We build robot arms, and one wrist axis needs a new drive: an AC servo motor with a holding brake, position feedback and a pinion on its shaft.
The reducer, the drive in the cabinet and the arm's wiring harness already exist.

1. Output: 750 W; 2.39 N m continuous at 3,000 rpm, 7.16 N m peak, 5,000 rpm top speed.
2. Supply: 200 V three-phase from our drive, 4.5 A continuous and 15 A for short peaks; 24 V and 5 V are also there.
3. Mounting: the reducer takes an 80 mm square flange with a 70 h7 pilot 3 mm high, and four M6 screws on a 90 mm circle. They are tightened from the motor's side.
4. Gear: 23 teeth, module 0.8, 20 degrees, 14 mm wide, lying 56 to 70 mm ahead of the mounting face. It enters through a 34 mm bore, in oil.
5. The pinion wears. It must be changed without opening the motor, and leave a standard 19 h6 x 35 mm shaft end with a 6 mm key, so that spares also fit other axes.
6. Without power, hold at least 2.5 N m, also when worn.
7. Feedback: 2,500 lines, index, and commutation signals at power-up, over three RS-422 pairs.
8. Size: at most 160 mm behind the mounting face, inside the flange's square. Connections may stand 60 mm out of one side.
9. Mass: at most 3.8 kg without cables.
10. Surroundings: IP65, up to 40 °C. The arm cools like a plate of 250 x 250 mm.
11. Bearings: 20,000 h at continuous torque and 3,000 rpm.
12. Two cables, at least 1 m each, to the harness's round bayonet connectors: six contacts for power, eight for feedback.
13. Volume 10,000 a year; works cost at most 150 euros.

# The design

**1. What the gear does to the shaft**

The pitch radius is 0.8 x 23 / 2 = 9.2 mm. Peak torque gives 7.16 / 0.0092 = 778 N along the pitch circle, and 778 / cos 20° = 828 N on the tooth. At continuous torque it is 276 N. This force acts 63 mm ahead of the mounting face, so it sizes the bearings and the shaft.

**2. A pinion too small for its own shaft**

The root circle is 18.4 - 2 = 16.4 mm, so the pinion can't be bored to fit over a 19 mm shaft. Cutting the teeth on the shaft itself would break the demand for a standard shaft end, and a worn tooth would cost a rotor.

I use an adapter sleeve, 30 mm across, which leaves 2 mm all round in the reducer's bore. It slides on the shaft until it meets the shaft's end, is driven by the key and is held by two M5 set screws. The pinion has a 15 mm shank, pressed in with 0.04 mm. The pinion is case-hardened 16MnCr5, while the sleeve is 42CrMo4 and keeps tough threads and keyway.

**3. Bearings far apart**

The front bearing must pass over the 19 mm end, so 20 mm is the smallest standard bore: a 6004. A 6001 stands behind the brake, 103.5 mm from it, centre to centre. The front bearing then takes 828 x 181.5 / 103.5 = 1,450 N at peak. With the rear bearing ahead of the brake, the span would be about 76 mm and the load 1,680 N.

At continuous torque the front bearing carries 484 N. With a rating of about 9.4 kN, life is (9,400 / 484)³ million turns, or about 40,000 h at 3,000 rpm.

The front bearing locates the shaft, between shoulder and circlip inside, and between shield and a screwed keeper outside. The rear one floats under a wave washer, as the aluminium body grows more than the shaft.

At the circlip groove the shaft is 19 mm thick and sees 828 N x 72 mm = 60 N m, or 89 MPa before the notch's effect. Quenched and tempered 42CrMo4 bears that even if the notch triples it to 267 MPa, as its fatigue limit is about 500 MPa.

**4. Torque from 42 mm of iron**

Coils wound round single teeth stand only 6.7 mm out of the stack. Distributed coils need some 20 mm at each end; the extra 26 mm would bring the motor to about 171 mm, over the limit. I choose 12 slots and 10 poles, with a 44 mm bore and a 0.5 mm air gap over the wrapped magnets.

The estimate is 2.47 N m in the gap at 4.5 A, less 0.08 N m of drag: 2.39 N m, with nothing to spare. At 15 A it is 7.4 N m. Copper loss is 3 x 4.5² x 0.68 ohm = 41 W cold. The back voltage at 5,000 rpm is 2.47 x 524 / (3 x 4.5) = 96 V a phase, or 166 V between lines, with the magnets at 110 °C. Cold magnets give about a tenth more, some 183 V of the supply's 200 V.

Cogging repeats every 360 / 60 = 6 degrees, so the rotor is two packs turned by half of that. One lamination serves both packs, which saves a second die. At 5,000 rpm each 4.5 g magnet pulls outward with about 25 N; epoxy and a glass-fibre wrap hold it.

**5. A body that leaves room for four keys**

The long corners are hollowed to a radius of 6.3 mm round each mounting screw's axis. A 10 mm M6 head has 1.3 mm of room. This leaves the housing only 1.7 mm thick at the hollows. A cast housing would lose 1.2 mm of that to 1 degree of draft over 70.5 mm. An extruded section has no draft, and needs no die-casting tool.

The shields are short and full of pockets, so die casting suits them at this volume; milling from solid would spend the cost target on chips. Four M4 x 100 screws clamp both shields and the housing.

The stator is shrunk in with 0.1 mm. At 100 °C the aluminium gives back about 0.065 mm, so retaining compound fills the seat. A pin guides the stack in by a notch and sets its angle.

**6. A brake to hold when worn**

Six springs of 29 N press an armature on a lining with two working faces. One face would need twice the force, and a coil to match. At a friction of 0.35 and a mean radius of 23.7 mm, the new brake holds 174 x 0.35 x 2 x 0.0237 = 2.9 N m. With the gap grown to 0.35 mm the springs still give 163 N, or 2.7 N m.

The coil takes 24 V and 13.8 W. Post, disc and armature are held closely enough to keep the new gap at 0.10 to 0.20 mm without shims.

**7. Feedback in the last 33 mm**

A glass disc on the shaft's end turns between a lamp and a receiver on the board. The disc is centred by its own track while the shaft turns, then bonded, so the hub needs no extreme accuracy. The hub turns on the shaft until the commutation signal meets the winding, and one M4 screw clamps it.

**8. Leads and leaks**

Both cables leave on one side. The power cable enters a cast outlet that is also the terminal box: winding and brake plug in there, with slack. A lip seal faces the reducer's oil and is changed from the front. Three O-rings, a gasket and two glands close the rest of the motor. The flange has no seal of its own, so its joint with the reducer needs sealant.

**Making**
- Die-cast A380, then machined: shields, end cover, cable outlet.
- Extruded 6063, sawn and bored: housing.
- Stamped: laminations, balance rings, keeper, armature, brake plate.
- Turned: shaft, sleeve, brake posts, disc hub, and the pinion, which is then hobbed, hardened and ground.
- Sintered: brake body and brake hub.
- Moulded: winding insulators and encoder base. Hot-pressed: friction disc.
- Cut from film or sheet: slot liners, outlet gasket. Coiled: brake springs. Circuit boards: connection board, encoder board.
- Bought: bearings, seals, magnets, wire, code disc, glands, plugs, screws, hot-surface sign.

**Assembly and service**
1. Wind the stator, solder its connection board, varnish it, and slide it into the heated housing.
2. Build the rotor with its front bearing. Fit the front shield and screw down the keeper.
3. Guide the housing over the rotor, against the magnets' pull.
4. Open the brake with 24 V and set the rear end on, turning the shaft until the hub enters the disc. Tighten the four long screws.
5. Press the rear bearing on by its inner ring, with the shaft's front end supported.
6. Fit and align the encoder, then close the cover, stick the hot-surface sign on its back and close the outlet.
7. Fit the shaft seal, key, sleeve and pinion.

For a worn pinion, loosen two set screws and change the sleeve with its pinion. Once the key is out, the seal is free too.

**Check against the brief**
1. Output: not shown. The estimate leaves no reserve at 4.5 A and 3% at 15 A, so the magnets' spread must be worked out and the stack lengthened to cover it; then to be tested.
2. Supply: open for 5,000 rpm. Cold magnets leave only 17 V, and a longer stack leaves less, so the voltage under load must be worked out with the winding's inductance, then tested.
3. Mounting: met; 80 mm flange, pilot 70 h7 x 3 mm, four 6.6 mm holes on 90 mm, reached from behind.
4. Gear: met; teeth at 56 to 70 mm, sleeve 30 mm in the 34 mm bore.
5. Pinion change: met. Shaft end: missed by 3 mm. It stands 35 mm out with its 6 mm key, but only 35 - 3 = 32 mm are 19 h6; behind them the shaft widens to 20 mm for the seal. That step and the seal must move back, unless the buyer, still to be asked, can use hubs that end ahead of the pilot.
6. Holding: not yet sure. 2.7 N m worn is 8% over the 2.5 N m, without the springs' tolerance; a least load must be set for them, and the brake then tested hot. The lining may wear by only 0.15 mm, and the shut brake has about 1 degree of play.
7. Feedback: missed so far, as the receiver and the line drivers are not modelled. They must be chosen, and their pins checked against the data sheets, before boards are ordered; then the signals are to be tested.
8. Size: met up to the glands; 145 mm long, 80 mm square, power gland 51 mm out. The power cable's bend comes on top of that and needs free room in the arm. Only 60 - 51 = 9 mm are left for bending a 7 mm cable, so there the limit is missed, and the power gland must become an elbow. Its height and the cores' room inside it have to be worked out.
9. Mass: 3.4 kg estimated; to be weighed.
10. IP65: to be tested. The winding should rise about 90 K of the 105 K allowed; to be tested. The housing may reach 100 °C, so the motor carries a hot-surface sign and needs a guard against touch. The sign is on the end cover's back, as on a side it would stand out of the flange's square. As the body fills the flange's square, the guard must be part of the arm, and let air through. No sensor sits in the winding; the drive must estimate its heat from the current. The encoder's JST GH plug is rated to 85 °C, so the heat at its board must be worked out, and the plug changed if it is hotter.
11. Bearings: met for fatigue, 40,000 h against 20,000 h. Grease life is open; a grease for 100 °C must be chosen and its life worked out.
12. Cables: length met, both over 1.1 m; six and eight contacts, as asked. The buyer must still name the harness's connector series.
13. Cost: not costed; parts and work must be priced at 10,000 a year before release. The extruded housing, cast shields and single rotor lamination serve it.

The model below still has the straight power gland. I hold back its release until the elbow, the encoder's receiver and line drivers and the other open points above are settled, and the arm mustn't run without its guard.

design.py (build123d, millimetres) builds the pieces and their assembly, and ends with product, the parts list, where each made piece names the folder of its shop programs. Its other words: bodies: what moves as one, the first standing still; joins: how the copies of a body hold; joints: a tree, each at 0 in the pose drawn; after: joints that move first; flexible: thin and springy; stops: copies that meet at the end of a range; springs: their two ends; cables: drawn only; order: each copy with the way it comes from, and how far; show: about six seconds of the product at work; part_of: the larger machine; in_place: wound, tied or threaded where it sits; yearly: how many are made in a year; spec: the ratings, loads, sizes and flows of such a product; drives: what moves each axis; tools: tool points with their payload; tolerances: datums, sizes and fits that matter, by piece. Part 1 of 3:

FILE: design.py
"""AC servo motor, 80 mm frame, 750 W, with a holding brake, an optical encoder and a pinion on its shaft."""

import functools
import math

from build123d import *


# Each piece is built about z, the motor's axis, which points rearward. Stations (_AT) count from the mounting face.
# Turned profiles are lists of (diameter, z), with a radius after them where the corner is round.

# ---- Body
FRAME = 80
FLANGE_T, FLANGE_R = 7.5, 7  # flange of the 80 mm servo frame: 4 holes for M6 on a circle of 90, pilot 70 h7 x 3
MOUNT_CIRCLE, MOUNT_HOLE = 90, 6.6
PILOT_D, PILOT_H = 70, 3
RELIEF, RELIEF_EDGE_R, RELIEF_ROOT_R = 25.5, 3, 6.3  # the long corners are cut back for the mounting screws
HOUSING_AT, REAR_AT, COVER_AT, END_AT = 23.5, 94, 112, 145
DRAFT, CORE_DRAFT, STOCK = 1, 3, 0.5  # die castings: outside and inside draft, machining stock
LEAD_IN, EDGE_BREAK = 0.5, 0.3
TIE_SPOT, TIE_HOLE, TIE_CBORE, TIE_SEAT, TIE_L = (35, 21), 4.5, 7.5, 5.5, 100  # four M4 tie screws in a pinwheel
CLOCK_PIN, CLOCK_SPOT, CLOCK_DEPTH, CLOCK_HOLE = (2.5, 8), (37.2, -14), 5, (2.7, 4)  # a pin in each shield clocks the housing by a hole
COVER_SPOT = (34.5, -20)  # four M3 cover screws, in the other four lobes
M3, M3_CLEAR, M4, M5 = 3, 3.4, 4, 5
SPIGOT_L, COVER_SPIGOT_L, SPIGOT_PLAY = 4.5, 5.5, 0.04  # spigots between the body's sections
CORD, GROOVE_W, GROOVE_DEPTH, GROOVE_LAND = 1.5, 2, 1.2, 1  # their O-rings, squeezed by a fifth
STATOR_D, REAR_BORE, ROOM_D = 74, 72, 68.6  # the stator's seat, the bore behind it, the room in the shields

# ---- Front shield
POCKET_R, POCKET_DEPTH, POCKET_RIB = (25.3, 33.2), 4, 9
RECESS_D, RECESS_DEPTH = 46, 0.8
SEAL, SEAL_AT, SHAFT_HOLE = (20, 30, 5), -1.7, 25  # the seal goes in from the front, its lip toward the reducer's oil
CLIP_ROOM_D, CLIP_ROOM_AT = 37, 5.5  # room for the circlip, between seal and bearing
FRONT_BEARING, FRONT_BEARING_AT = (20, 42, 12, 27), 9  # 6004: bore, outside, width, inner ring
FRONT_FLOOR, FRONT_BOSS_D = 3.5, 48
KEEPER_D, KEEPER_BORE, KEEPER_T, KEEPER_R, KEEPER_NIP = 60, 37, 2, 26, 0.2  # 0.04 of the nip is left on the narrowest bearing
KEEPER_AT = FRONT_BEARING_AT + FRONT_BEARING[2]
LUG_D, RIB_T, LOBE_CORE_D, LOBE_CORE_SPOT = 7, 2.5, 5.4, (35.6, -19.5)  # screw bosses, ribs, and the cores that thin the idle lobes
TAP_DEPTH, TAP_DRILL_DEPTH = 8, 10  # blind M3 holes

# ---- Stator: 12 slots
SLOTS, LAMINATIONS, LAMINATION_T, INTERLOCK_H, INTERLOCK_GRIP = 12, 84, 0.5, 0.25, 0.02  # half-sheared pegs lock the sheets into packs
STACK_AT, STACK_L = 36, LAMINATIONS * LAMINATION_T
STATOR_BORE, SHRINK = 44, 0.1  # at 100 C the housing has grown by 0.065 of this; retaining compound fills the seat
STATOR_PIN, STATOR_PIN_AT, STATOR_NOTCH = (2, 4), 40.5, (2.2, 0.8)  # a pin guides the stator in by a notch (width, depth), and so clocks it
TOOTH_W, SLOT_MOUTH, SHOE_TIP, SHOE_ROOT, SLOT_FLOOR, SLOT_R = 5.2, 2.6, 22.7, 23.3, 33.7, 0.5
HALF_PITCH = 180 / SLOTS
YOKE_R, YOKE_HOLE, PEG_D, PEG_L = 35, 1.5, 1.2, 2.5  # interlocks, and holes for the insulators' pegs, lie behind the teeth
LINER_T, LINER_R, LINER_LIP, LINER_OUT = 0.25, 0.6, 2.3, 2.25  # 2.5 of creepage from winding to core, for 300 V to IEC 60664-1
LINER_L = STACK_L + 2 * LINER_OUT
CAP_D, CAP_BORE, CAP_T, FENCE_H, FENCE_T = 71.4, 44.8, 2.5, 7, 1.2
GATE_FLAT = 35.3  # on the terminal insulator, a flat keeps the gate's stub clear of the housing
COIL_R, COIL_HEAD, WIRE_D, NEEDLE_LANE = (23.9, 33.4), 4.2, 0.8, 2  # 42 turns a tooth in five layers; the winder's lane also parts the phases
TERMINAL, TERMINAL_R, TERMINAL_AT = (1, 7.5), 22, 1.9  # a pin on each tooth takes the coil's end, and carries the connection board
PILLAR, PILLAR_Z = (3.6, 4.6), (1, 5.2)  # its pillar: depth and width, foot and top
RING_BOARD_D, RING_BOARD_BORE, RING_BOARD_FLAT, RING_BOARD_HOLE, BOARD_T = 71, 33, 32.5, 1.4, 1.6
RING_BOARD_AT = STACK_AT + STACK_L + FENCE_H
PHASE_R, PHASE_ANGLES = 29.3, (195, 225, 255)  # the phase leads are soldered in between the coil heads

# ---- Rotor: 10 poles in two packs
# With magnets at 110 C, 4.5 A give 2.47 N m in the air gap and 15 A give 7.5; iron, seal and bearings take 0.08.
POLES, SKEW, PACK_L = 10, 3, STACK_L / 2
PACK_TURN = 360 / POLES + SKEW  # so far the rear pack is turned, when its holes take the front pack's last pegs
CORE_D, CORE_BORE, CORE_PRESS, CORE_RIB_W, CORE_RIB_H = 36.6, 22, 0.04, 0.8, 0.6
CORE_PEG_R, CORE_PEG_D, CORE_HOLE = 14.5, 2, 2.1
MAGNET_T, MAGNET_EDGE, MAGNET_ARC, MAGNET_L, WRAP_T = 3, 2, 32.5, PACK_L - 0.5, 0.2
ROTOR_D = CORE_D + 2 * MAGNET_T
BALANCE_D, BALANCE_T, BALANCE_HOLE = 39, 1.5, 3
SHAFT_END_D, SHAFT_END_L = 19, 35  # the 80 mm frame's shaft end, 19 h6 x 35, with a key to DIN 6885
SHAFT_COLLAR_D, SHAFT_NECK_D, HUB_SEAT_D, SHAFT_WAIST_D, DISC_SEAT_D, SHAFT_REAR_AT = 26, 20, 16, 14, 8, 131.5
BEARING_PRESS, SLIP = 0.005, 0.01  # the journals are k5, the slip seats h6
CIRCLIP_T, CIRCLIP_GROOVE, CIRCLIP_SLOT = 1.2, 19, 1.3  # DIN 471, 20 x 1.2
DRIVE_KEY, DRIVE_KEY_AT = (6, 25, 3.5, 2.8), -18.5  # width, length, depth in the shaft (N9), depth in the hub (JS9)
HUB_KEY = (5, 10, 3, 2.3)
FLAT_DEPTH, FLAT_L = 1, 26
DISC_TAP, DISC_TAP_DRILL = 8, 11

# ---- Output
SLEEVE_D, SLEEVE_AT, SLEEVE_L, SLEEVE_CONE, SLEEVE_BLEND = 30, -3, 41, 2, 1.5
COLLAR_D, COLLAR_L, COLLAR_CHAMFER = 24, 12, 1
MARK_FROM_FRONT, MARK_W, MARK_DEPTH = 4.8, 0.5, 0.3  # the fine groove round the collar
SET_SCREWS_AT, SET_SCREW_L, SET_SCREW_MOUTH, SHAFT_ANGLE = (-9.5, -25.5), 6, 6, 22
BROACH_RELIEF_D, BROACH_RELIEF_W = 25.4, 4
MODULE, TEETH, PRESSURE_ANGLE, FACE_W, BACKLASH = 0.8, 23, 20, 14, 0.04
PINION_D = MODULE * (TEETH + 2)
PINION_AT = SLEEVE_AT - SLEEVE_L - COLLAR_L  # the teeth end at the collar, not in a run-out
SHANK_D, SHANK_L, SHANK_PRESS = 15, 19, 0.04
CENTRE_D = 2.5  # 60 degree centre holes

# ---- Brake
# Six springs of 29 N on a lining of friction 0.35 or more, hot and worn, hold 2.9 N m.
# The gap is 0.1 to 0.2 when new. At 135 C and 21.6 V the coil pulls across 0.35, so the lining may wear by 0.15.
BRAKE_D, BRAKE_AT, BRAKE_L = 66, 99.5, 14.2
BRAKE_BORE = 15.5  # when the rear end is drawn off, the brake's back bears on both rings of the bearing
BRAKE_GROOVE_R, BRAKE_GROOVE_DEPTH, LEAD_NOTCH, NOTCH_R = (16.5, 25.5), 9.8, 5, 28
BRAKE_COIL_AT, LEAD_BLOCK_L = 0.6, 6  # the coil's ends are spliced to its leads in a potted block
BRAKE_HOLE_R, POST_ANGLE, BRAKE_SCREW_ANGLE, SPRING_ANGLE = 29.3, 105, 45, 15
BRAKE_GAP, ARMATURE_T, FRICTION_T, PLATE_T = 0.15, 3.5, 3, 3
ARMATURE_AT = BRAKE_AT - BRAKE_GAP - ARMATURE_T
FRICTION_AT = ARMATURE_AT - FRICTION_T
PLATE_AT = FRICTION_AT - PLATE_T
ARMATURE_BORE, PLATE_D, PLATE_BORE, COUNTERSINK = 18, 67.4, 41, 6.8
FRICTION_D, LINING_BORE, LINING_H, FRICTION_BOSS_D, FRICTION_BOSS_L = 52.5, 42, 0.5, 38, 4  # the boss meets the hub before the spigot enters
POST_D, POST_BORE, POST_L, POST_PLAY = 5, 3.2, BRAKE_AT - FRICTION_AT, 0.15
SPRINGS, SPRING_D, SPRING_WIRE, SPRING_COILS, SPRING_FREE, SPRING_POCKET, SPRING_DEPTH = 6, 5, 0.8, 6, 12.25, 5.5, 9
HUB_AF, HUB_R, HUB_AT, HUB_L, HUB_PLAY = 24, 4, 83, 12, 0.1  # the shut brake has 1 degree of play
HUB_LEAD_IN, HUB_LAND = 1, 0.2  # with the disc's own chamfer it catches a disc that lies against the posts
HUB_SCREW_Z, HUB_SCREW_L = 3.5, 5  # the hub slides on, and a set screw bears on its key

# ---- Rear shield, inside
REAR_L, REAR_WALL_T, REAR_ROOM_D, REGISTER_L = COVER_AT - REAR_AT, 3.3, 68, 3
REAR_FLOOR = BRAKE_AT + BRAKE_L - REAR_AT
REAR_BEARING, REAR_BEARING_AT, WAVE = (12, 28, 8, 17.1), 114.5, (22, 27.6, 0.3, 1.5)  # a 6001 that floats behind the brake, and its wave washer
REAR_BOSS_D, ENCODER_AT, BASE_SCREW_R, BASE_SCREW_ANGLE = 36, 126, 20, 60
TIE_TAP = 12.5

# ---- Encoder
BASE_D, BASE_T, BASE_H, BASE_RIM_T, BASE_HOLE = 52, 2, 9.5, 1.7, 14
ENCODER_TURN, LOOP_R = 180, 30  # the socket faces away from the gland: the cores' loop lets the cover be lifted until a finger reaches the plug
CRUSH_RIB_D, CRUSH = 1, 0.02  # six ribs centre the base in the bearing's bore without play
BOARD_PEG_R, BOARD_PEG_ANGLES, BOARD_PEG_D, BOARD_PEG_HOLE = 23, (30, 270), 1.95, 2  # two pegs set the receiver over the track
BOARD_POST_R, BOARD_POST_D, BOARD_PILOT, BOARD_PILOT_DEPTH, BOARD_HOLE = 22, 5.4, 1.8, 6.5, 2.4
TRACK_R, LAMP_D, LAMP_H, LAMP_CUP_H = 14.5, 4, 3, 2
DISC_D, DISC_BORE, DISC_T, DISC_AT = 33, 12, 1, 132.5
DISC_SHIFT = 0.15  # room for centring the disc by its track, to 0.005, before its adhesive is cured
DISC_HUB_AT, DISC_HUB_FLANGE_D, DISC_HUB_FLANGE_T, DISC_HUB_END = 125.5, 18, 1.5, 134
SETTING_SLOT = (2, 1)  # width, depth: a tubular key turns and holds the hub through the board's hole, round the screw's own key
ENCODER_BOARD_AT, BOARD_FLAT, BOARD_KEY_HOLE = ENCODER_AT + BASE_H, 19, 9
SOCKET, SOCKET_X = (4.05, 13.25, 4.25), 0.8 - BOARD_FLAT  # JST GH, 8 ways: depth, width, height; its mouth

# ---- End cover and cable outlet
COVER_L, COVER_SWELL_L, COVER_SWELL, COVER_EDGE_R = END_AT - COVER_AT, 8, 0.8, 1.5
COVER_WALL, COVER_ROOM_D, COVER_SEAT, COVER_CBORE = 2.5, 71, 10, 6.2
PRY_NOTCH = (1.5, 8, 1.2)  # depth, width, height: on the far side, a screwdriver lifts the cover off its O-ring
SIGN_SIDE, SIGN_EDGE_R, SIGN_T = 50, 2, 0.2  # the hot-surface sign, a triangle on the cover's back, between the screws' wells
GLAND_D, GLAND_PITCH, GLAND_H, GLAND_THREAD_L, SPOT_D, SPOT_DEPTH, CABLE_D = 12, 1.5, 22, 8, 18, 0.6, 7
GLAND_WASHER_D, GLAND_WASHER_T, GLAND_LIFT = 16, 1, 0.8  # the gland squeezes its washer by a fifth
FEEDBACK_AT, POWER_AT = 134, 80  # both cables leave on the far side
OUTLET_AT, OUTLET_L, OUTLET_W, OUTLET_H, OUTLET_R, OUTLET_WALL = 64, 56, 24, 20, 4, 2.5  # the outlet is the terminal box
TOWER_D, TOWER_BORE, TOWER_H, TOWER_ROOF = 18, 12.6, 28, 4.5  # under its gland, the cores have room to bend
OUTLET_FOOT_L, OUTLET_FOOT_W, OUTLET_FOOT_T, OUTLET_TAP, OUTLET_TAP_DRILL = 60, 44, 3.5, 5.3, 6.1
OUTLET_SPOTS = [(-19, 18.5), (19, -16.2)]  # its screws stand crosswise, clear of the stator's seat and of a tie screw
PHASE_PAIR, BRAKE_PAIR = (10.6, 5.5, -2.7), (5, 3.4, 5.5)  # in-line plugs and sockets in the outlet: width, height, y
PAIR_AT, PAIR_SOCKET_L, PAIR_PLUG_L, PAIR_WALL, PHASE_PITCH, BRAKE_PITCH = 55, 13, 6, 0.6, 3.5, 2
GASKET_W, GASKET_T, REBATE_W, REBATE_DEPTH = 2, 1.5, 3, 1.2  # the foot seats on metal, and its rebate squeezes the gasket by a fifth
WIRE_SLOT, WIRE_SLOT_AT, LEAD_SLEEVE_T, LEAD_SLEEVE_L, LEAD_SLEEVE_OUT = (16, 5), 86.5, 0.5, 6.3, 2  # sleeving guards the leads from the slot's edges
EARTH_AT, EARTH_Y, LUG_T, WASHER_T = 80, 2.8, 0.8, 0.5  # the lug's seat and the outlet's are masked from the paint

# ---- Plugs and the coiled cables, in the product's frame
PLUG_D, PLUG_RING_D, POWER_PLUG_L, FEEDBACK_PLUG_L = 26, 34, 62, 48
POWER_PLUG_AT, POWER_PLUG_ANGLE = (-303, 71, PLUG_RING_D / 2), 40
FEEDBACK_PLUG_AT, FEEDBACK_PLUG_ANGLE = (-150, 31, PLUG_RING_D / 2), 45
POWER_COIL = [
    (-107, 79, 48), (-120, 60, 59), (-122, 33, 57), (-140, 16, 49), (-166, 20, 49), (-186, 38, 50), (-203, 59, 50), (-212, 84, 48),
    (-205, 110, 45), (-185, 127, 39), (-160, 133, 29), (-135, 132, 19), (-112, 121, 10), (-97, 100, 5), (-90, 74, 9), (-91, 48, 15),
    (-102, 23, 17), (-125, 10, 20), (-148, 18, 30), (-169, 36, 33), (-189, 53, 31), (-209, 72, 29), (-214, 97, 30), (-198, 117, 25),
    (-172, 119, 18), (-145, 117, 13), (-119, 109, 11), (-96, 95, 14), (-76, 77, 16), (-58, 57, 16), (-47, 32, 15), (-50, 5, 12),
    (-69, -12, 12), (-95, -17, 18), (-121, -12, 26), (-144, -1, 35), (-167, 10, 43), (-189, 26, 48), (-208, 45, 50), (-225, 66, 48),
    (-242, 87, 43), (-259, 107, 37), (-275, 128, 31), (-284, 153, 23), (-271, 174, 16), (-245, 174, 9), (-230, 153, 7), (-236, 128, 12),
]
FEEDBACK_COIL = [
    (-89, 137, 37), (-114, 140, 26), (-136, 137, 11), (-159, 124, 5), (-185, 115, 4), (-211, 106, 6), (-224, 83, 7), (-215, 58, 5),
    (-195, 40, 5), (-174, 22, 4), (-151, 7, 4), (-128, -7, 4), (-102, -17, 4), (-75, -21, 5), (-52, -8, 4), (-46, 18, 4),
    (-53, 44, 5), (-65, 69, 7), (-80, 91, 11), (-101, 109, 15), (-125, 121, 18), (-152, 123, 24), (-177, 116, 33), (-201, 104, 38),
    (-214, 81, 39), (-206, 57, 33), (-185, 42, 24), (-165, 26, 13), (-143, 11, 8), (-116, 7, 5), (-93, 20, 4), (-73, 36, 10),
    (-54, 30, 27), (-58, 11, 45), (-81, 4, 53), (-107, 11, 48), (-133, 15, 41), (-159, 23, 41), (-170, 48, 43), (-169, 75, 46),
    (-163, 100, 38), (-145, 115, 26), (-119, 110, 22), (-105, 88, 19),
]


# ---- Helpers
def polar(radius, angle):
    return radius * math.cos(math.radians(angle)), radius * math.sin(math.radians(angle))


def spaced(radius, count, start=0):
    return [polar(radius, start + 360 * k / count) for k in range(count)]


def pinwheel(spot):
    x, y = spot
    return [(x, y), (-y, x), (-x, -y), (y, -x)]


def tan(angle):
    return math.tan(math.radians(angle))


def level(z):
    return Plane.XY.offset(z)


def rounded_outline(corners):
    """A sketch through corners (x, y) or (x, y, radius)."""
    with BuildSketch() as outline:
        Polygon(*[c[:2] for c in corners], align=None)
        for x, y, radius in [c for c in corners if any(c[2:])]:
            fillet(outline.vertices().sort_by_distance((x, y, 0))[0], radius)
    return outline.sketch


def half_section(profile):
    return Plane.XZ * rounded_outline([(d / 2, *rest) for d, *rest in profile])


def body_corners(inset=0.0):
    side, step = FRAME / 2 - inset, RELIEF - inset
    corner = [((side, step), RELIEF_EDGE_R - inset), ((step, step), RELIEF_ROOT_R + inset), ((step, side), RELIEF_EDGE_R - inset)]
    return [(*pinwheel(spot)[k], radius) for k in range(4) for spot, radius in corner]


def body_outline(z, inset=0.0):
    return Pos(0, 0, z) * rounded_outline(body_corners(inset))


def drafted_outlines(start, end):
    return [body_outline(start), body_outline(end, (end - start) * tan(DRAFT))]


def spigot(bore, root, way, length=SPIGOT_L):
    """From the root to the tip of a spigot with an O-ring groove."""
    d, floor = bore - SPIGOT_PLAY, bore - 2 * GROOVE_DEPTH
    steps = [(d, 0), (d, GROOVE_LAND), (floor, GROOVE_LAND), (floor, GROOVE_LAND + GROOVE_W), (d, GROOVE_LAND + GROOVE_W), (d, length - LEAD_IN),
             (d - 2 * LEAD_IN, length)]
    return [(across, root + way * along) for across, along in steps]


def tube(bore, outside, length, edge=0.0):
    with BuildPart() as ring:
        with BuildSketch():
            Circle(outside / 2)
            Circle(bore / 2, mode=Mode.SUBTRACT)
        extrude(amount=length)
        if edge:
            chamfer(ring.edges().filter_by(GeomType.CIRCLE), edge)
    return ring.part


def drilled(d, depth, tap, tap_depth):
    """The room of a blind tapped hole that goes down from z = 0: the thread at its major diameter, and the drill's point."""
    with BuildPart() as room:
        revolve(half_section([(0, 0), (tap, 0), (tap, -tap_depth), (d, -tap_depth), (d, -depth), (0, -depth - d / 2 / tan(70))]), Axis.Z)
    return room.part


def cored(stations):
    """The room of a core pin, by (diameter, z)."""
    with BuildPart() as pin:
        revolve(half_section([(0, stations[0][1]), *stations, (0, stations[-1][1])]), Axis.Z)
    return pin.part


def interlocked(sheet, spots, d):
    """A lamination of that outline, with half-sheared pegs behind and their pits in front."""
    with BuildPart() as lamination:
        extrude(sheet, LAMINATION_T)
        for z, across, mode in ((0, d, Mode.SUBTRACT), (LAMINATION_T, d + INTERLOCK_GRIP, Mode.ADD)):
            with BuildSketch(level(z)):
                with Locations(*spots):
                    Circle(across / 2)
            extrude(amount=INTERLOCK_H, mode=mode)
    return lamination.part


CLEAR_D = 1.5 * FRAME  # beyond the corners of every section

# ---- Front shield
FRONT_BOSS_TOP = KEEPER_AT - KEEPER_NIP
RECESS_AT, SEAL_FLOOR = RECESS_DEPTH - PILOT_H, SEAL_AT + SEAL[2]
FRONT_RECESS = [(RECESS_D + 0.6, -PILOT_H), (RECESS_D, RECESS_AT)]
SEAL_SEAT = [(SEAL[1] + 0.5, RECESS_AT), (SEAL[1], RECESS_AT + 0.8), (SEAL[1], SEAL_FLOOR), (SHAFT_HOLE, SEAL_FLOOR), (SHAFT_HOLE, FRONT_BEARING_AT)]
FRONT_PILOT = [(PILOT_D - 2 * LEAD_IN, -PILOT_H), (PILOT_D, LEAD_IN - PILOT_H), (PILOT_D, 0)]
FRONT_SPIGOT = spigot(STATOR_D, HOUSING_AT, 1)
FRONT_BORE = [(FRONT_BEARING[1] + 2 * LEAD_IN, FRONT_BOSS_TOP), (FRONT_BEARING[1], FRONT_BOSS_TOP - LEAD_IN), (FRONT_BEARING[1], FRONT_BEARING_AT)]
KEEPER_SPOTS = spaced(KEEPER_R, 3)


def pilot_pocket(z, angle):
    """The outline at z of one of the four pockets between the pilot's ribs."""
    inset = (z + PILOT_H) * tan(CORE_DRAFT)
    with BuildSketch() as pocket:
        Circle(POCKET_R[1] - inset)
        Circle(POCKET_R[0] + inset, mode=Mode.SUBTRACT)
        with Locations((POCKET_RIB / 2 + inset,) * 2):
            Rectangle(FRAME, FRAME, align=Align.MIN, mode=Mode.INTERSECT)
        fillet(pocket.vertices(), 0.9 - inset)
    return Pos(0, 0, z) * Rot(0, 0, angle + 45) * pocket.sketch


@functools.cache
def front_shield_casting():
    tip, seat, boss = HOUSING_AT + SPIGOT_L + STOCK, HOUSING_AT + STOCK, FRONT_BOSS_TOP + STOCK
    with BuildPart() as casting:
        with BuildSketch(level(FLANGE_T)):
            RectangleRounded(FRAME, FRAME, FLANGE_R)
        extrude(amount=-FLANGE_T - STOCK, taper=DRAFT)
        loft(drafted_outlines(FLANGE_T, seat), ruled=True)
        revolve(half_section([(0, -PILOT_H - STOCK), (PILOT_D + 0.8, -PILOT_H - STOCK), (PILOT_D + 1.2, -STOCK), (STATOR_D + 1.2, seat), (STATOR_D + 0.8, tip),
                              (0, tip)]), Axis.Z)
        # room for the coil heads, round the bearing's boss
        room = [(0, tip), (ROOM_D, tip), (ROOM_D - 1.6, FRONT_FLOOR, 1.5), (FRONT_BOSS_D + 1, FRONT_FLOOR, 1.5), (FRONT_BOSS_D, boss)]
        bore = [(FRONT_BEARING[1] - 0.6, boss), (FRONT_BEARING[1] - 1.4, FRONT_BEARING_AT + STOCK, 0.6), (CLIP_ROOM_D + 0.6, FRONT_BEARING_AT + STOCK),
                (CLIP_ROOM_D, CLIP_ROOM_AT, 0.8), (0, CLIP_ROOM_AT)]
        revolve(half_section(room + bore), Axis.Z, mode=Mode.SUBTRACT)
        seal_room = [(0, -PILOT_H - STOCK), (SEAL[1] - 0.6, -PILOT_H - STOCK), (SEAL[1] - 1.4, SEAL_FLOOR - STOCK, 0.6), (0, SEAL_FLOOR - STOCK)]
        revolve(half_section(seal_room), Axis.Z, mode=Mode.SUBTRACT)
        with BuildSketch(level(FRONT_FLOOR)):
            with Locations(*KEEPER_SPOTS):
                Circle(LUG_D / 2 + 0.5)
        extrude(amount=boss - FRONT_FLOOR, taper=1.5)
        with BuildSketch(level(FRONT_FLOOR)):
            with PolarLocations((ROOM_D + FRONT_BOSS_D) / 4, 3, 60):
                Rectangle((ROOM_D - FRONT_BOSS_D) / 2 + 2, RIB_T + 0.6)
        extrude(amount=KEEPER_AT - FRONT_FLOOR - 4, taper=1.5)
        for angle in range(0, 360, 90):
            loft([pilot_pocket(-PILOT_H - STOCK, angle), pilot_pocket(POCKET_DEPTH - PILOT_H, angle)], ruled=True, mode=Mode.SUBTRACT)
        fillet(casting.edges().filter_by_position(Axis.Z, POCKET_DEPTH - PILOT_H - 0.01,
                                                  POCKET_DEPTH - PILOT_H + 0.01).filter_by(lambda edge: edge.bounding_box().size.Z < 0.01), 0.5)
        with Locations(*pinwheel(LOBE_CORE_SPOT)):
            add(cored([(LOBE_CORE_D, seat), (LOBE_CORE_D - 1.6, FRONT_FLOOR)]), mode=Mode.SUBTRACT)
        # the screw holes are cored small, and drilled to size
        head, waist = TIE_SEAT - STOCK, TIE_HOLE - 1.7
        with Locations(*pinwheel(TIE_SPOT)):
            add(cored([(TIE_CBORE - 0.3, -STOCK), (TIE_CBORE - 1.1, head), (waist + 0.4, head), (waist, FLANGE_T), (TIE_HOLE - 0.3, seat)]), mode=Mode.SUBTRACT)
        with PolarLocations(MOUNT_CIRCLE / 2, 4, 45):
            add(cored([(MOUNT_HOLE - 0.5, -STOCK), (MOUNT_HOLE - 1.5, FLANGE_T)]), mode=Mode.SUBTRACT)
    return casting.part


def make_front_shield():
    room = ROOM_D - 3
    turned = [*FRONT_RECESS[::-1], *FRONT_PILOT, (CLEAR_D, 0), (CLEAR_D, HOUSING_AT), *FRONT_SPIGOT, (room, HOUSING_AT + SPIGOT_L), (room, FRONT_BOSS_TOP),
              *FRONT_BORE, *SEAL_SEAT[::-1]]
    with BuildPart() as shield:
        add(front_shield_casting())
        revolve(half_section(turned), Axis.Z, mode=Mode.INTERSECT)
        with PolarLocations(MOUNT_CIRCLE / 2, 4, 45):
            Hole(MOUNT_HOLE / 2, FLANGE_T)
        with Locations(*[Pos(x, y) * Rot(180, 0, 0) for x, y in pinwheel(TIE_SPOT)]):
            CounterBoreHole(TIE_HOLE / 2, TIE_CBORE / 2, TIE_SEAT, HOUSING_AT)
        with Locations(*[(x, y, FRONT_BOSS_TOP) for x, y in KEEPER_SPOTS]):
            add(drilled(2.5, TAP_DRILL_DEPTH, M3, TAP_DEPTH), mode=Mode.SUBTRACT)
        with Locations((*CLOCK_SPOT, HOUSING_AT)):
            Hole(CLOCK_PIN[0] / 2, CLOCK_DEPTH)
        # the flange's rim and the mouths of its holes are broken
        mounting_face = shield.faces().filter_by(Plane.XY).sort_by_distance((FRAME / 2 - 2, 0, 0))[0]
        chamfer(mounting_face.edges().filter_by(lambda edge: edge.center().length > PILOT_D / 2 + LEAD_IN), EDGE_BREAK)
    return shield.part


def make_bearing_keeper():
    with BuildPart() as keeper:
        with BuildSketch():
            Circle(KEEPER_D / 2)
            Circle(KEEPER_BORE / 2, mode=Mode.SUBTRACT)
            with Locations(*KEEPER_SPOTS):
                Circle(M3_CLEAR / 2, mode=Mode.SUBTRACT)
        extrude(amount=KEEPER_T)
    return keeper.part


# ---- Housing: an extruded section, bored for the stator
HOUSING_L, STATOR_STOP = REAR_AT - HOUSING_AT, STACK_AT + STACK_L - HOUSING_AT
HOUSING_FRONT = [(STATOR_D + 0.8, 0), (STATOR_D, 0.8), (STATOR_D, STATOR_STOP), (REAR_BORE, STATOR_STOP)]
REAR_STEP = WIRE_SLOT_AT - HOUSING_AT  # the bore for the rear spigot runs out in the middle of the wire slot
HOUSING_REAR = [(STATOR_D + 0.8, HOUSING_L), (STATOR_D, HOUSING_L - 0.8), (STATOR_D, REAR_STEP), (REAR_BORE, REAR_STEP)]
OUTLET_TAPS = [(y, OUTLET_AT + along - HOUSING_AT) for along, y in OUTLET_SPOTS]  # (y, z) on the far flat; blind, as they lie outside the gasket
EARTH_SPOT, PIN_SPOT = (EARTH_Y, EARTH_AT - HOUSING_AT), (0, STATOR_PIN_AT - HOUSING_AT)  # through, inside it


def make_housing():
    side = Plane((-FRAME / 2, 0, 0), x_dir=(0, 1, 0), z_dir=(1, 0, 0))
    with BuildPart() as housing:
        extrude(body_outline(0), HOUSING_L)
        revolve(half_section([(0, 0), *HOUSING_FRONT, *HOUSING_REAR[::-1], (0, HOUSING_L)]), Axis.Z, mode=Mode.SUBTRACT)
        with Locations(*pinwheel(TIE_SPOT)):
            Hole(TIE_HOLE / 2, HOUSING_L)
        with Locations((*CLOCK_SPOT, 0), (*CLOCK_SPOT, HOUSING_L)):
            Hole(CLOCK_HOLE[0] / 2, CLOCK_HOLE[1])
        with BuildSketch(side):
            with Locations((0, WIRE_SLOT_AT - HOUSING_AT)):
                SlotOverall(*WIRE_SLOT)
            with Locations(EARTH_SPOT):
                Circle(M3 / 2)
            with Locations(PIN_SPOT):
                Circle(STATOR_PIN[0] / 2)
        extrude(amount=12, mode=Mode.SUBTRACT)
        with Locations(*[Pos(-FRAME / 2, y, z) * Rot(0, -90, 0) for y, z in OUTLET_TAPS]):
            add(drilled(2.5, OUTLET_TAP_DRILL, M3, OUTLET_TAP), mode=Mode.SUBTRACT)
    return housing.part


# ---- Stator
def slot_side(x, between=TOOTH_W):
    """Half the width of a slot that lies along x, between teeth with parallel sides; or of a coil, between lanes."""
    return x * tan(HALF_PITCH) - between / 2 / math.cos(math.radians(HALF_PITCH))


def both_sides(half):
    return [(x, -y, r) for x, y, r in half] + half[::-1]


SLOT = both_sides([(STATOR_BORE / 2 - 1, SLOT_MOUTH / 2, 0), (SHOE_TIP, SLOT_MOUTH / 2, 0.3), (SHOE_ROOT, slot_side(SHOE_ROOT), SLOT_R),
                   (SLOT_FLOOR, slot_side(SLOT_FLOOR), SLOT_R)])
NOTCH = both_sides([(-STATOR_D / 2 - 0.6, STATOR_NOTCH[0] / 2, 0.25), (STATOR_NOTCH[1] - STATOR_D / 2, STATOR_NOTCH[0] / 2, 0.25)])
PEG_SPOTS, STATOR_INTERLOCKS = spaced(YOKE_R, 3), spaced(YOKE_R, 6, 30)
COIL_ANGLES = [90 + 360 * k / SLOTS for k in range(SLOTS)]  # two neighbours are wound from one wire, the second the other way round
TERMINAL_SPOTS, PHASE_SPOTS = [polar(TERMINAL_R, angle) for angle in COIL_ANGLES], [polar(PHASE_R, angle) for angle in PHASE_ANGLES]


def make_stator_lamination():
    slot = rounded_outline(SLOT)
    with BuildSketch() as sheet:
        Circle((STATOR_D + SHRINK) / 2)
        Circle(STATOR_BORE / 2, mode=Mode.SUBTRACT)
        with PolarLocations(0, SLOTS, HALF_PITCH):
            add(slot, mode=Mode.SUBTRACT)
        with Locations(*PEG_SPOTS):
            Circle(YOKE_HOLE / 2, mode=Mode.SUBTRACT)
        add(rounded_outline(NOTCH), mode=Mode.SUBTRACT)
    return interlocked(sheet.sketch, STATOR_INTERLOCKS, YOKE_HOLE)


SHOE_ANGLE = math.degrees(math.atan2(slot_side(SHOE_ROOT) - SLOT_MOUTH / 2, SHOE_ROOT - SHOE_TIP))
LIP_END = (SHOE_ROOT - polar(LINER_LIP, SHOE_ANGLE)[0], slot_side(SHOE_ROOT) - polar(LINER_LIP, SHOE_ANGLE)[1])
LINER = both_sides([(*LIP_END, 0), (SHOE_ROOT, slot_side(SHOE_ROOT), LINER_R), (SLOT_FLOOR, slot_side(SLOT_FLOOR), LINER_R)])


def make_slot_liner():
    with BuildPart() as liner:
        with BuildSketch():
            with BuildLine():
                FilletPolyline(*[c[:2] for c in LINER], radius=LINER_R)
                offset(amount=LINER_T, side=Side.LEFT)
            make_face()
        extrude(amount=LINER_L)
    return liner.part


def stator_cap():
    """What both insulators have: a plate over teeth and yoke, a fence round the coil heads, and pegs."""
    slot = rounded_outline(both_sides([(CAP_BORE / 2 - 1, slot_side(CAP_BORE / 2 - 1), 0), (SLOT_FLOOR, slot_side(SLOT_FLOOR), SLOT_R)]))
    outer = CAP_D - 0.2
    with BuildPart() as cap:
        with BuildSketch():
            Circle(CAP_D / 2)
            Circle(CAP_BORE / 2, mode=Mode.SUBTRACT)
            with PolarLocations(0, SLOTS, HALF_PITCH):
                add(slot, mode=Mode.SUBTRACT)
        extrude(amount=CAP_T)
        revolve(half_section([(outer, CAP_T), (outer - 0.2, FENCE_H), (outer - 2 * FENCE_T + 0.2, FENCE_H), (outer - 2 * FENCE_T, CAP_T)]), Axis.Z)
        with BuildSketch():
            with Locations(*PEG_SPOTS):
                Circle(PEG_D / 2)
        extrude(amount=-PEG_L)
    return cap.part


def make_end_insulator():
    with BuildPart() as insulator:
        add(stator_cap())
        with BuildSketch(level(CAP_T)):  # the inner fence
            with PolarLocations(COIL_R[0] - 0.1 - FENCE_T / 2, SLOTS):
                Rectangle(FENCE_T, PILLAR[1])
        extrude(amount=FENCE_H - CAP_T, taper=DRAFT)
    return insulator.part


def make_terminal_insulator():
    with BuildPart() as insulator:
        add(stator_cap())
        with BuildSketch(level(PILLAR_Z[0])):
            with PolarLocations(TERMINAL_R, SLOTS):
                Rectangle(*PILLAR)
        extrude(amount=PILLAR_Z[1] - PILLAR_Z[0], taper=DRAFT)
        with Locations(*[(x, y, PILLAR_Z[1]) for x, y in TERMINAL_SPOTS]):
            Hole(TERMINAL[0] / 2, PILLAR_Z[1] - TERMINAL_AT)  # the pin's barbs bite into this wall
        with BuildSketch():  # room for the last lamination's pegs
            with PolarLocations(YOKE_R, len(STATOR_INTERLOCKS), 30):
                Rectangle(YOKE_HOLE + 0.6, YOKE_HOLE + 0.6)
        extrude(amount=INTERLOCK_H + 0.15, mode=Mode.SUBTRACT)
        with BuildSketch(Plane.XZ):
            Polygon((-GATE_FLAT, 0), (-GATE_FLAT, PILLAR_Z[0]), (0.1 - GATE_FLAT, FENCE_H), (-CAP_D, FENCE_H), (-CAP_D, 0), align=None)
        extrude(amount=CAP_D / 2, both=True, mode=Mode.SUBTRACT)
    return insulator.part


def make_coil():
    """Round the tooth that lies along x, about the stack's middle; its end is wrapped round the tooth's terminal pin."""
    window, outside = STACK_L + 2 * CAP_T, 2 * COIL_R[1]
    top = window / 2 + COIL_HEAD
    with BuildPart() as coil:
        for x in (COIL_R[0], COIL_R[1] + 1):
            with BuildSketch(Plane.YZ.offset(x)):
                RectangleRounded(2 * slot_side(x, NEEDLE_LANE), 2 * top, COIL_HEAD)
        loft(ruled=True)
        revolve(half_section([(0, -top - 1), (outside - 4, -top - 1), (outside, 1 - top), (outside, top - 1), (outside - 4, top + 1), (0, top + 1)]), Axis.Z,
                mode=Mode.INTERSECT)
        with BuildSketch(Plane.YZ):
            RectangleRounded(TOOTH_W + 2 * LINER_T, window, 0.3)
        extrude(amount=STATOR_D / 2, mode=Mode.SUBTRACT)
        with BuildSketch(level(STACK_L / 2 + PILLAR_Z[1] + 0.3)):
            with Locations((TERMINAL_R, 0)):
                Circle(TERMINAL[0] / 2 + WIRE_D)
                Rectangle(COIL_R[0] - TERMINAL_R + 1, WIRE_D, align=(Align.MIN, Align.CENTER))
                Circle(TERMINAL[0] / 2 + 0.02, mode=Mode.SUBTRACT)
        extrude(amount=WIRE_D)
    return coil.part


def make_connection_board():
    with BuildPart() as board:
        with BuildSketch():
            Circle(RING_BOARD_D / 2)
            with Locations((-RING_BOARD_FLAT, 0)):  # the brake's plug passes here
                Rectangle(RING_BOARD_D, RING_BOARD_D, align=(Align.MAX, Align.CENTER), mode=Mode.SUBTRACT)
            Circle(RING_BOARD_BORE / 2, mode=Mode.SUBTRACT)
            with Locations(*TERMINAL_SPOTS, *PHASE_SPOTS):
                Circle(RING_BOARD_HOLE / 2, mode=Mode.SUBTRACT)
        extrude(amount=BOARD_T)
    return board.part


# ---- Rotor
def shaft_step(d, start, end):
    """A seat that is entered over a chamfer at start."""
    return [(d - 2 * 0.4, start), (d, start + math.copysign(0.4, end - start)), (d, end)]


CORE_FROM, CORE_TO = STACK_AT - BALANCE_T, STACK_AT + STACK_L + BALANCE_T + 1
JOURNAL_D, REAR_JOURNAL_D = FRONT_BEARING[0] + BEARING_PRESS, REAR_BEARING[0] + BEARING_PRESS
SHAFT_FRONT = [*shaft_step(SHAFT_END_D - SLIP, -SHAFT_END_L, SLEEVE_AT), (JOURNAL_D, SLEEVE_AT + 1.5), (JOURNAL_D, KEEPER_AT),
               *shaft_step(SHAFT_COLLAR_D, KEEPER_AT, CORE_FROM)]
SHAFT_REAR = [*shaft_step(DISC_SEAT_D - SLIP, SHAFT_REAR_AT, DISC_HUB_AT - 1), *shaft_step(REAR_JOURNAL_D, DISC_HUB_AT - 1, REAR_BEARING_AT),
              (SHAFT_WAIST_D, REAR_BEARING_AT), (SHAFT_WAIST_D, HUB_AT + HUB_L), *shaft_step(HUB_SEAT_D - SLIP, HUB_AT + HUB_L, HUB_AT),
              *shaft_step(SHAFT_NECK_D, HUB_AT, CORE_TO), *shaft_step(CORE_BORE + CORE_PRESS, CORE_TO, CORE_FROM)]
HUB_KEY_AT = HUB_AT + HUB_KEY[1] / 2 + 0.5
FLAT_AT = sum(SET_SCREWS_AT) / 2


def centre_hole(z, way):
    return [(CENTRE_D, z), (0, z + way * CENTRE_D / 2 / tan(30))]


def make_shaft():
    with BuildPart() as shaft:
        revolve(half_section([*centre_hole(-SHAFT_END_L, 1)[::-1], *SHAFT_FRONT, *SHAFT_REAR[::-1], (0, SHAFT_REAR_AT)]), Axis.Z)
        with BuildSketch(level(FRONT_BEARING_AT - CIRCLIP_SLOT)):
            Circle(SHAFT_COLLAR_D / 2)
            Circle(CIRCLIP_GROOVE / 2, mode=Mode.SUBTRACT)
        extrude(amount=CIRCLIP_SLOT, mode=Mode.SUBTRACT)
        for (width, length, depth, _), d, z in ((DRIVE_KEY, SHAFT_END_D, DRIVE_KEY_AT), (HUB_KEY, HUB_SEAT_D, HUB_KEY_AT)):
            with BuildSketch(Plane((0, d / 2 - depth, z), x_dir=(0, 0, 1), z_dir=(0, 1, 0))):
                SlotOverall(length, width)
            extrude(amount=depth + 1, mode=Mode.SUBTRACT)
        with Locations((SHAFT_END_D / 2 - FLAT_DEPTH, 0, FLAT_AT)):  # the set screws bear on a flat
            Box(2, SHAFT_END_D, FLAT_L, align=(Align.MIN, Align.CENTER, Align.CENTER), mode=Mode.SUBTRACT)
        with Locations((0, 0, SHAFT_REAR_AT)):
            add(drilled(3.3, DISC_TAP_DRILL, M4, DISC_TAP), mode=Mode.SUBTRACT)
    return shaft.part


CORE_PEGS, CORE_HOLES = spaced(CORE_PEG_R, POLES // 2), spaced(CORE_PEG_R, POLES // 2, -PACK_TURN)


def rotor_outline():
    with BuildSketch() as outline:
        Circle(CORE_D / 2)
        with PolarLocations(CORE_D / 2, POLES, 180 / POLES):  # ribs that space the magnets
            RectangleRounded(2 * CORE_RIB_H, CORE_RIB_W, 0.25)
    return outline.sketch


def make_rotor_lamination():
    with BuildSketch() as sheet:
        add(rotor_outline())
        Circle(CORE_BORE / 2, mode=Mode.SUBTRACT)
        with Locations(*CORE_HOLES):
            Circle(CORE_HOLE / 2, mode=Mode.SUBTRACT)
    return interlocked(sheet.sketch, CORE_PEGS, CORE_PEG_D)


def make_balance_ring():
    with BuildPart() as ring:
        with BuildSketch():
            Circle(BALANCE_D / 2)
            Circle(CORE_BORE / 2, mode=Mode.SUBTRACT)
            with PolarLocations(CORE_PEG_R, POLES):  # for balancing putty, and the last lamination's pegs
                Circle(BALANCE_HOLE / 2, mode=Mode.SUBTRACT)
        extrude(amount=BALANCE_T)
    return ring.part


def make_magnet():
    seat, half = CORE_D / 2, MAGNET_ARC / 2
    with BuildPart() as magnet:
        with BuildSketch():
            with BuildLine():
                under = ThreePointArc(polar(seat, -half), (seat, 0), polar(seat, half))
                crown = ThreePointArc(polar(seat + MAGNET_EDGE, -half), (seat + MAGNET_T, 0), polar(seat + MAGNET_EDGE, half))
                Line(under @ 0, crown @ 0)
                Line(under @ 1, crown @ 1)
            make_face()
        extrude(amount=MAGNET_L, dir=(0, 0, 1))
    return magnet.part


def make_magnet_wrap():
    return tube(ROTOR_D, ROTOR_D + 2 * WRAP_T, STACK_L)


# ---- Output: the sleeve's origin is its rear face, the pinion's the end of its teeth
SLEEVE_FRONT, SLEEVE_FLOOR = -SLEEVE_L - COLLAR_L, -SHAFT_END_L - SLEEVE_AT
SLEEVE_SKIN = [(COLLAR_D - 2 * COLLAR_CHAMFER, SLEEVE_FRONT), (COLLAR_D, SLEEVE_FRONT + COLLAR_CHAMFER), (COLLAR_D, -SLEEVE_L - SLEEVE_CONE, SLEEVE_BLEND),
               (SLEEVE_D, -SLEEVE_L, SLEEVE_BLEND), (SLEEVE_D, -LEAD_IN), (SLEEVE_D - 2 * LEAD_IN, 0)]
SLEEVE_BORE = [(SHAFT_END_D + 2 * LEAD_IN, 0), (SHAFT_END_D, -LEAD_IN), (SHAFT_END_D, SLEEVE_FLOOR), (SHANK_D, SLEEVE_FLOOR), (SHANK_D, SLEEVE_FRONT + LEAD_IN),
               (SHANK_D + 2 * LEAD_IN, SLEEVE_FRONT)]
MARK_Z = SLEEVE_FRONT + MARK_FROM_FRONT


def make_sleeve():
    with BuildPart() as sleeve:
        revolve(half_section(SLEEVE_SKIN + SLEEVE_BORE), Axis.Z)
        with BuildSketch(level(MARK_Z)):
            Circle(SLEEVE_D / 2)
            Circle(COLLAR_D / 2 - MARK_DEPTH, mode=Mode.SUBTRACT)
        extrude(amount=MARK_W, mode=Mode.SUBTRACT)
        with BuildSketch(level(SLEEVE_FLOOR)):
            Circle(BROACH_RELIEF_D / 2)
        extrude(amount=BROACH_RELIEF_W, mode=Mode.SUBTRACT)
        with BuildSketch():
            Rectangle(DRIVE_KEY[0], SHAFT_END_D / 2 + DRIVE_KEY[3], align=(Align.CENTER, Align.MIN))
        extrude(amount=SLEEVE_FLOOR + BROACH_RELIEF_W, mode=Mode.SUBTRACT)
        with BuildSketch(Plane.YZ):
            with Locations(*[(0, z - SLEEVE_AT) for z in SET_SCREWS_AT]):
                Circle(M5 / 2)
        extrude(amount=SLEEVE_D / 2, mode=Mode.SUBTRACT)
        with Locations(*[Plane((SLEEVE_D / 2, 0, z - SLEEVE_AT), z_dir=(1, 0, 0)).location for z in SET_SCREWS_AT]):
            CounterSinkHole(M5 / 2, SET_SCREW_MOUTH / 2, 1, 90)
    return sleeve.part


def gear_outline():
    pitch = MODULE * TEETH / 2
    base, root, tip = polar(pitch, PRESSURE_ANGLE)[0], pitch - 1.25 * MODULE, PINION_D / 2

    def roll(r):
        return math.degrees(math.sqrt((r / base) ** 2 - 1) - math.acos(base / r))

    def half(r):
        return 90 / TEETH - math.degrees(BACKLASH / 2 / pitch) + roll(pitch) - roll(r)

    radii = [base + (tip - base) * k / 4 for k in range(5)]
    with BuildSketch() as outline:
        with BuildLine():
            for k in range(TEETH):
                middle, next_middle = 360 * k / TEETH, 360 * (k + 1) / TEETH
                for way in (-1, 1):
                    Line(polar(root, middle + way * half(base)), polar(base, middle + way * half(base)))
                    Spline(*[polar(r, middle + way * half(r)) for r in radii])
                ThreePointArc(polar(tip, middle - half(tip)), polar(tip, middle), polar(tip, middle + half(tip)))
                ThreePointArc(polar(root, middle + half(base)), polar(root, (middle + next_middle) / 2), polar(root, next_middle - half(base)))
        make_face()
    return outline.sketch


PINION_SHANK = shaft_step(SHANK_D + SHANK_PRESS, SHANK_L, 0)
PINION_HEAD = shaft_step(PINION_D, -FACE_W, 0)


def make_pinion():
    with BuildPart() as pinion:
        revolve(half_section([*centre_hole(-FACE_W, 1)[::-1], *PINION_HEAD, *PINION_SHANK[::-1], *centre_hole(SHANK_L, -1)]), Axis.Z)
        with BuildSketch():
            Circle(PINION_D)
            add(gear_outline(), mode=Mode.SUBTRACT)
        extrude(amount=-FACE_W, mode=Mode.SUBTRACT)
    return pinion.part


# ---- Brake
POST_SPOTS = spaced(BRAKE_HOLE_R, 3, POST_ANGLE)
BRAKE_SCREW_SPOTS = spaced(BRAKE_HOLE_R, 3, BRAKE_SCREW_ANGLE)
SPRING_SPOTS = spaced(BRAKE_HOLE_R, SPRINGS, SPRING_ANGLE)


def notch(width, start, angle):
    """A round-ended notch from the radius start out through the rim."""
    with BuildSketch() as cut:
        with PolarLocations(start + 8, 1, angle):
            SlotOverall(16, width)
    return cut.sketch


def coil_groove():
    """The coil's groove, and the gap in the outer pole for its leads."""
    with BuildSketch() as groove:
        Circle(BRAKE_GROOVE_R[1])
        Circle(BRAKE_GROOVE_R[0], mode=Mode.SUBTRACT)
        add(notch(LEAD_NOTCH, BRAKE_GROOVE_R[0] + 2, 180))
    return groove.sketch


def make_brake_body():
    with BuildPart() as body:
        add(tube(BRAKE_BORE, BRAKE_D - SPIGOT_PLAY, BRAKE_L))
        extrude(coil_groove(), BRAKE_GROOVE_DEPTH, mode=Mode.SUBTRACT)
        with Locations(*SPRING_SPOTS):
            Hole(SPRING_POCKET / 2, SPRING_DEPTH)
        with Locations(*POST_SPOTS, *BRAKE_SCREW_SPOTS):
            Hole(M3 / 2, BRAKE_L)
    return body.part


def make_brake_coil():
    length = BRAKE_GROOVE_DEPTH - BRAKE_COIL_AT
    with BuildPart() as coil:
        add(tube(2 * BRAKE_GROOVE_R[0] + 0.4, 2 * BRAKE_GROOVE_R[1] - 0.4, length, 0.5))
        with Locations((1 - BRAKE_GROOVE_R[1], 0, length - 0.6)):
            Box(BRAKE_D / 2 - BRAKE_GROOVE_R[1], LEAD_NOTCH - 0.4, LEAD_BLOCK_L, align=(Align.MAX, Align.CENTER, Align.MAX))
    return coil.part


ARMATURE_NOTCHES = [(POST_D + POST_PLAY, BRAKE_HOLE_R - (POST_D + POST_PLAY) / 2, POST_ANGLE + 120 * k) for k in range(3)] + [(LEAD_NOTCH, NOTCH_R, 180)]


def make_armature():
    with BuildPart() as armature:
        with BuildSketch():
            Circle(BRAKE_D / 2)
            Circle(ARMATURE_BORE / 2, mode=Mode.SUBTRACT)
            for sizes in ARMATURE_NOTCHES:
                add(notch(*sizes), mode=Mode.SUBTRACT)
        extrude(amount=ARMATURE_T)
    return armature.part


def make_brake_plate():
    with BuildPart() as plate:
        with BuildSketch():
            Circle(PLATE_D / 2)
            Circle(PLATE_BORE / 2, mode=Mode.SUBTRACT)
            add(notch(LEAD_NOTCH, NOTCH_R, 180), mode=Mode.SUBTRACT)
        extrude(amount=PLATE_T)
        with Locations(*[Pos(x, y) * Rot(180, 0, 0) for x, y in POST_SPOTS]):
            CounterSinkHole(M3_CLEAR / 2, COUNTERSINK / 2, PLATE_T, 90)
    return plate.part


def hub_square(z, margin=0.0):
    """The hub's outline at z, larger by margin all round."""
    with BuildSketch(level(z)) as square:
        RectangleRounded(HUB_AF + 2 * margin, HUB_AF + 2 * margin, HUB_R + margin, 45)
    return square.sketch


def friction_profile(stock=0.0):
    """The lining stands proud on both sides of the web."""
    return [(0, -FRICTION_BOSS_L), (FRICTION_BOSS_D - 0.2, -FRICTION_BOSS_L), (FRICTION_BOSS_D, LINING_H), (LINING_BORE, LINING_H), (LINING_BORE, -stock),
            (FRICTION_D, -stock), (FRICTION_D, FRICTION_T + stock), (LINING_BORE, FRICTION_T + stock), (LINING_BORE, FRICTION_T - LINING_H),
            (0, FRICTION_T - LINING_H)]


def make_friction_disc():
    fit = HUB_PLAY / 2
    with BuildPart() as disc:
        revolve(half_section(friction_profile()), Axis.Z)
        extrude(hub_square(-FRICTION_BOSS_L, fit), FRICTION_BOSS_L + FRICTION_T, mode=Mode.SUBTRACT)
        chamfer(disc.faces().sort_by(Axis.Z)[0].inner_wires()[0].edges(), LEAD_IN)
    return disc.part


def hub_bore(d):
    with BuildSketch() as bore:
        Circle(d / 2)
        Rectangle(HUB_KEY[0], HUB_SEAT_D / 2 + HUB_KEY[3], align=(Align.CENTER, Align.MIN))
    return bore.sketch


def hub_nose():
    with BuildPart() as nose:
        extrude(hub_square(HUB_L - HUB_LEAD_IN, -HUB_LAND), HUB_LEAD_IN, taper=40)
    return nose.part

def make_brake_hub():
    with BuildPart() as hub:
        extrude(hub_square(0), HUB_L - HUB_LEAD_IN)
        add(hub_nose())
        extrude(hub_bore(HUB_SEAT_D), HUB_L, mode=Mode.SUBTRACT)
        with BuildSketch(Plane((0, 0, HUB_SCREW_Z), z_dir=(0, 1, 0))):
            Circle(M4 / 2)
        extrude(amount=HUB_AF, mode=Mode.SUBTRACT)
    return hub.part


def make_brake_post():
    return tube(POST_BORE, POST_D, POST_L)


def make_brake_spring():
    return tube(SPRING_D - 2 * SPRING_WIRE, SPRING_D, SPRING_DEPTH + BRAKE_GAP)


# ---- Rear shield: its origin is the face that meets the housing
REAR_TOP, REAR_BACK = ENCODER_AT - REAR_AT, REAR_FLOOR + REAR_WALL_T
REAR_SPIGOTS = spigot(STATOR_D, 0, -1), spigot(REAR_BORE, REAR_L, 1, COVER_SPIGOT_L)
REAR_REGISTER = [(BRAKE_D + 2 * LEAD_IN, REAR_FLOOR - REGISTER_L), (BRAKE_D, REAR_FLOOR - REGISTER_L + LEAD_IN), (BRAKE_D, REAR_FLOOR), (REAR_BEARING[1], REAR_FLOOR)]
REAR_SEAT = [(REAR_BEARING[1], REAR_TOP - LEAD_IN), (REAR_BEARING[1] + 2 * LEAD_IN, REAR_TOP)]
BASE_SPOTS, BASE_LUGS = [spaced(BASE_SCREW_R, 3, BASE_SCREW_ANGLE + turn) for turn in (0, ENCODER_TURN)]  # in the base, in the shield
SPRUE_WEB = 1.5  # the die is gated through a web across the bearing's bore


@functools.cache
def rear_shield_casting():
    front, back, top = -SPIGOT_L - STOCK, REAR_L + COVER_SPIGOT_L + STOCK, REAR_TOP + STOCK
    floor, step = REAR_FLOOR - STOCK, REAR_FLOOR - REGISTER_L
    with BuildPart() as casting:
        loft(drafted_outlines(-STOCK, REAR_L + STOCK), ruled=True)
        revolve(half_section([(0, front), (STATOR_D + 0.8, front), (STATOR_D + 1.2, -STOCK), (REAR_BORE + 1.2, REAR_L + STOCK), (REAR_BORE + 0.8, back),
                              (REAR_ROOM_D - 1, back), (REAR_ROOM_D - 1.4, REAR_BACK, 0.8),
                              (REAR_BOSS_D + 1, REAR_BACK, 1.5), (REAR_BOSS_D, top), (0, top)]), Axis.Z)
        with BuildSketch(level(REAR_BACK)):
            with Locations(*BASE_LUGS):
                Circle(LUG_D / 2 + 0.4)
        extrude(amount=top - REAR_BACK, taper=2)
        # room for the brake, the register that centres it, and the bearing's bore
        revolve(half_section([(0, front), (ROOM_D, front), (ROOM_D - 1.2, step), (BRAKE_D - 0.8, step), (BRAKE_D - 1.1, floor, 0.8), (REAR_BEARING[1] - 0.5, floor),
                              (REAR_BEARING[1] - 1.5, top - SPRUE_WEB, 0.8), (0, top - SPRUE_WEB)]), Axis.Z, mode=Mode.SUBTRACT)
        # every lobe is cored, from the side that its screw doesn't enter
        with Locations(*pinwheel(COVER_SPOT)):
            add(cored([(LOBE_CORE_D - 1, -STOCK), (LOBE_CORE_D - 1.8, REAR_L - TAP_DEPTH)]), mode=Mode.SUBTRACT)
        with Locations(*pinwheel(TIE_SPOT)):
            add(cored([(LOBE_CORE_D, REAR_L + STOCK), (LOBE_CORE_D - 0.8, TIE_TAP)]), mode=Mode.SUBTRACT)
            add(cored([(3.2, -STOCK), (2.5, TAP_DEPTH)]), mode=Mode.SUBTRACT)
    return casting.part


def make_rear_shield():
    turned = [*REAR_SPIGOTS[0][::-1], (CLEAR_D, 0), (CLEAR_D, REAR_L), *REAR_SPIGOTS[1], (REAR_ROOM_D - 4, REAR_L + COVER_SPIGOT_L), (REAR_ROOM_D - 4, REAR_TOP),
              *REAR_SEAT[::-1], *REAR_REGISTER[::-1], (REAR_REGISTER[0][0], -SPIGOT_L)]
    with BuildPart() as shield:
        add(rear_shield_casting())
        revolve(half_section(turned), Axis.Z, mode=Mode.INTERSECT)
        with Locations(*pinwheel(TIE_SPOT)):
            Hole(M4 / 2, REAR_L)
        with Locations(*pinwheel(COVER_SPOT)):
            Hole(M3 / 2, REAR_L)
        with Locations(*[(x, y, REAR_TOP) for x, y in BASE_LUGS]):
            add(drilled(2.5, TAP_DRILL_DEPTH, M3, TAP_DEPTH), mode=Mode.SUBTRACT)
        with Locations(*[(x, y, REAR_BACK) for x, y in BRAKE_SCREW_SPOTS]):
            Hole(M3_CLEAR / 2, REAR_WALL_T)
        with Locations(CLOCK_SPOT):
            Hole(CLOCK_PIN[0] / 2, CLOCK_DEPTH)
    return shield.part


# ---- Encoder
BOARD_SPOTS, BOARD_PEGS = spaced(BOARD_POST_R, 3), [polar(BOARD_PEG_R, angle) for angle in BOARD_PEG_ANGLES]
LAMP_SPOT = (0, TRACK_R)
BASE_SPIGOT_L = ENCODER_AT - REAR_BEARING_AT - REAR_BEARING[2] - WAVE[3]


def make_encoder_base():
    """Its spigot centres it in the bearing's bore and bears on the wave washer."""
    rim, pilot = BASE_D - 2 * BASE_RIM_T, REAR_BEARING[1] - 0.15
    with BuildPart() as base:
        revolve(half_section([(BASE_HOLE, 0), (WAVE[0], 0), (WAVE[0], -BASE_SPIGOT_L), (pilot - 0.6, -BASE_SPIGOT_L), (pilot, 0.3 - BASE_SPIGOT_L), (pilot, 0),
                              (BASE_D, 0),
                              (BASE_D - 0.3, BASE_H), (rim + 0.3, BASE_H), (rim, BASE_T, 0.3), (BASE_HOLE, BASE_T)]), Axis.Z)
        with BuildSketch(level(BASE_T)):
            with Locations(*BOARD_SPOTS):
                Circle(BOARD_POST_D / 2 + 0.3)
            with Locations(*BOARD_PEGS):
                Circle(BOARD_PEG_D)
        extrude(amount=BASE_H - BASE_T, taper=DRAFT)
        with BuildSketch(level(BASE_H)):
            with Locations(*BOARD_PEGS):
                Circle(BOARD_PEG_D / 2)
        extrude(amount=BOARD_T + LEAD_IN)
        chamfer(base.edges().group_by(Axis.Z)[-1], 0.3)
        with BuildSketch():
            with PolarLocations((REAR_BEARING[1] - CRUSH_RIB_D) / 2 + CRUSH, 6):
                Circle(CRUSH_RIB_D / 2)
        extrude(amount=LEAD_IN - BASE_SPIGOT_L)
        with BuildSketch(level(BASE_T)):
            with Locations(LAMP_SPOT):
                Circle(LAMP_D / 2 + 1.2)
                Circle(LAMP_D / 2 + 0.05, mode=Mode.SUBTRACT)
        extrude(amount=LAMP_CUP_H)
        with Locations(*[(x, y, BASE_H) for x, y in BOARD_SPOTS]):
            Hole(BOARD_PILOT / 2, BOARD_PILOT_DEPTH)
        with Locations(*BASE_SPOTS):
            Hole(M3_CLEAR / 2, BASE_T)
    return base.part


DISC_SEAT, DISC_HUB_L, DISC_HUB_FLOOR = DISC_AT - DISC_HUB_AT, DISC_HUB_END - DISC_HUB_AT, SHAFT_REAR_AT - DISC_HUB_AT
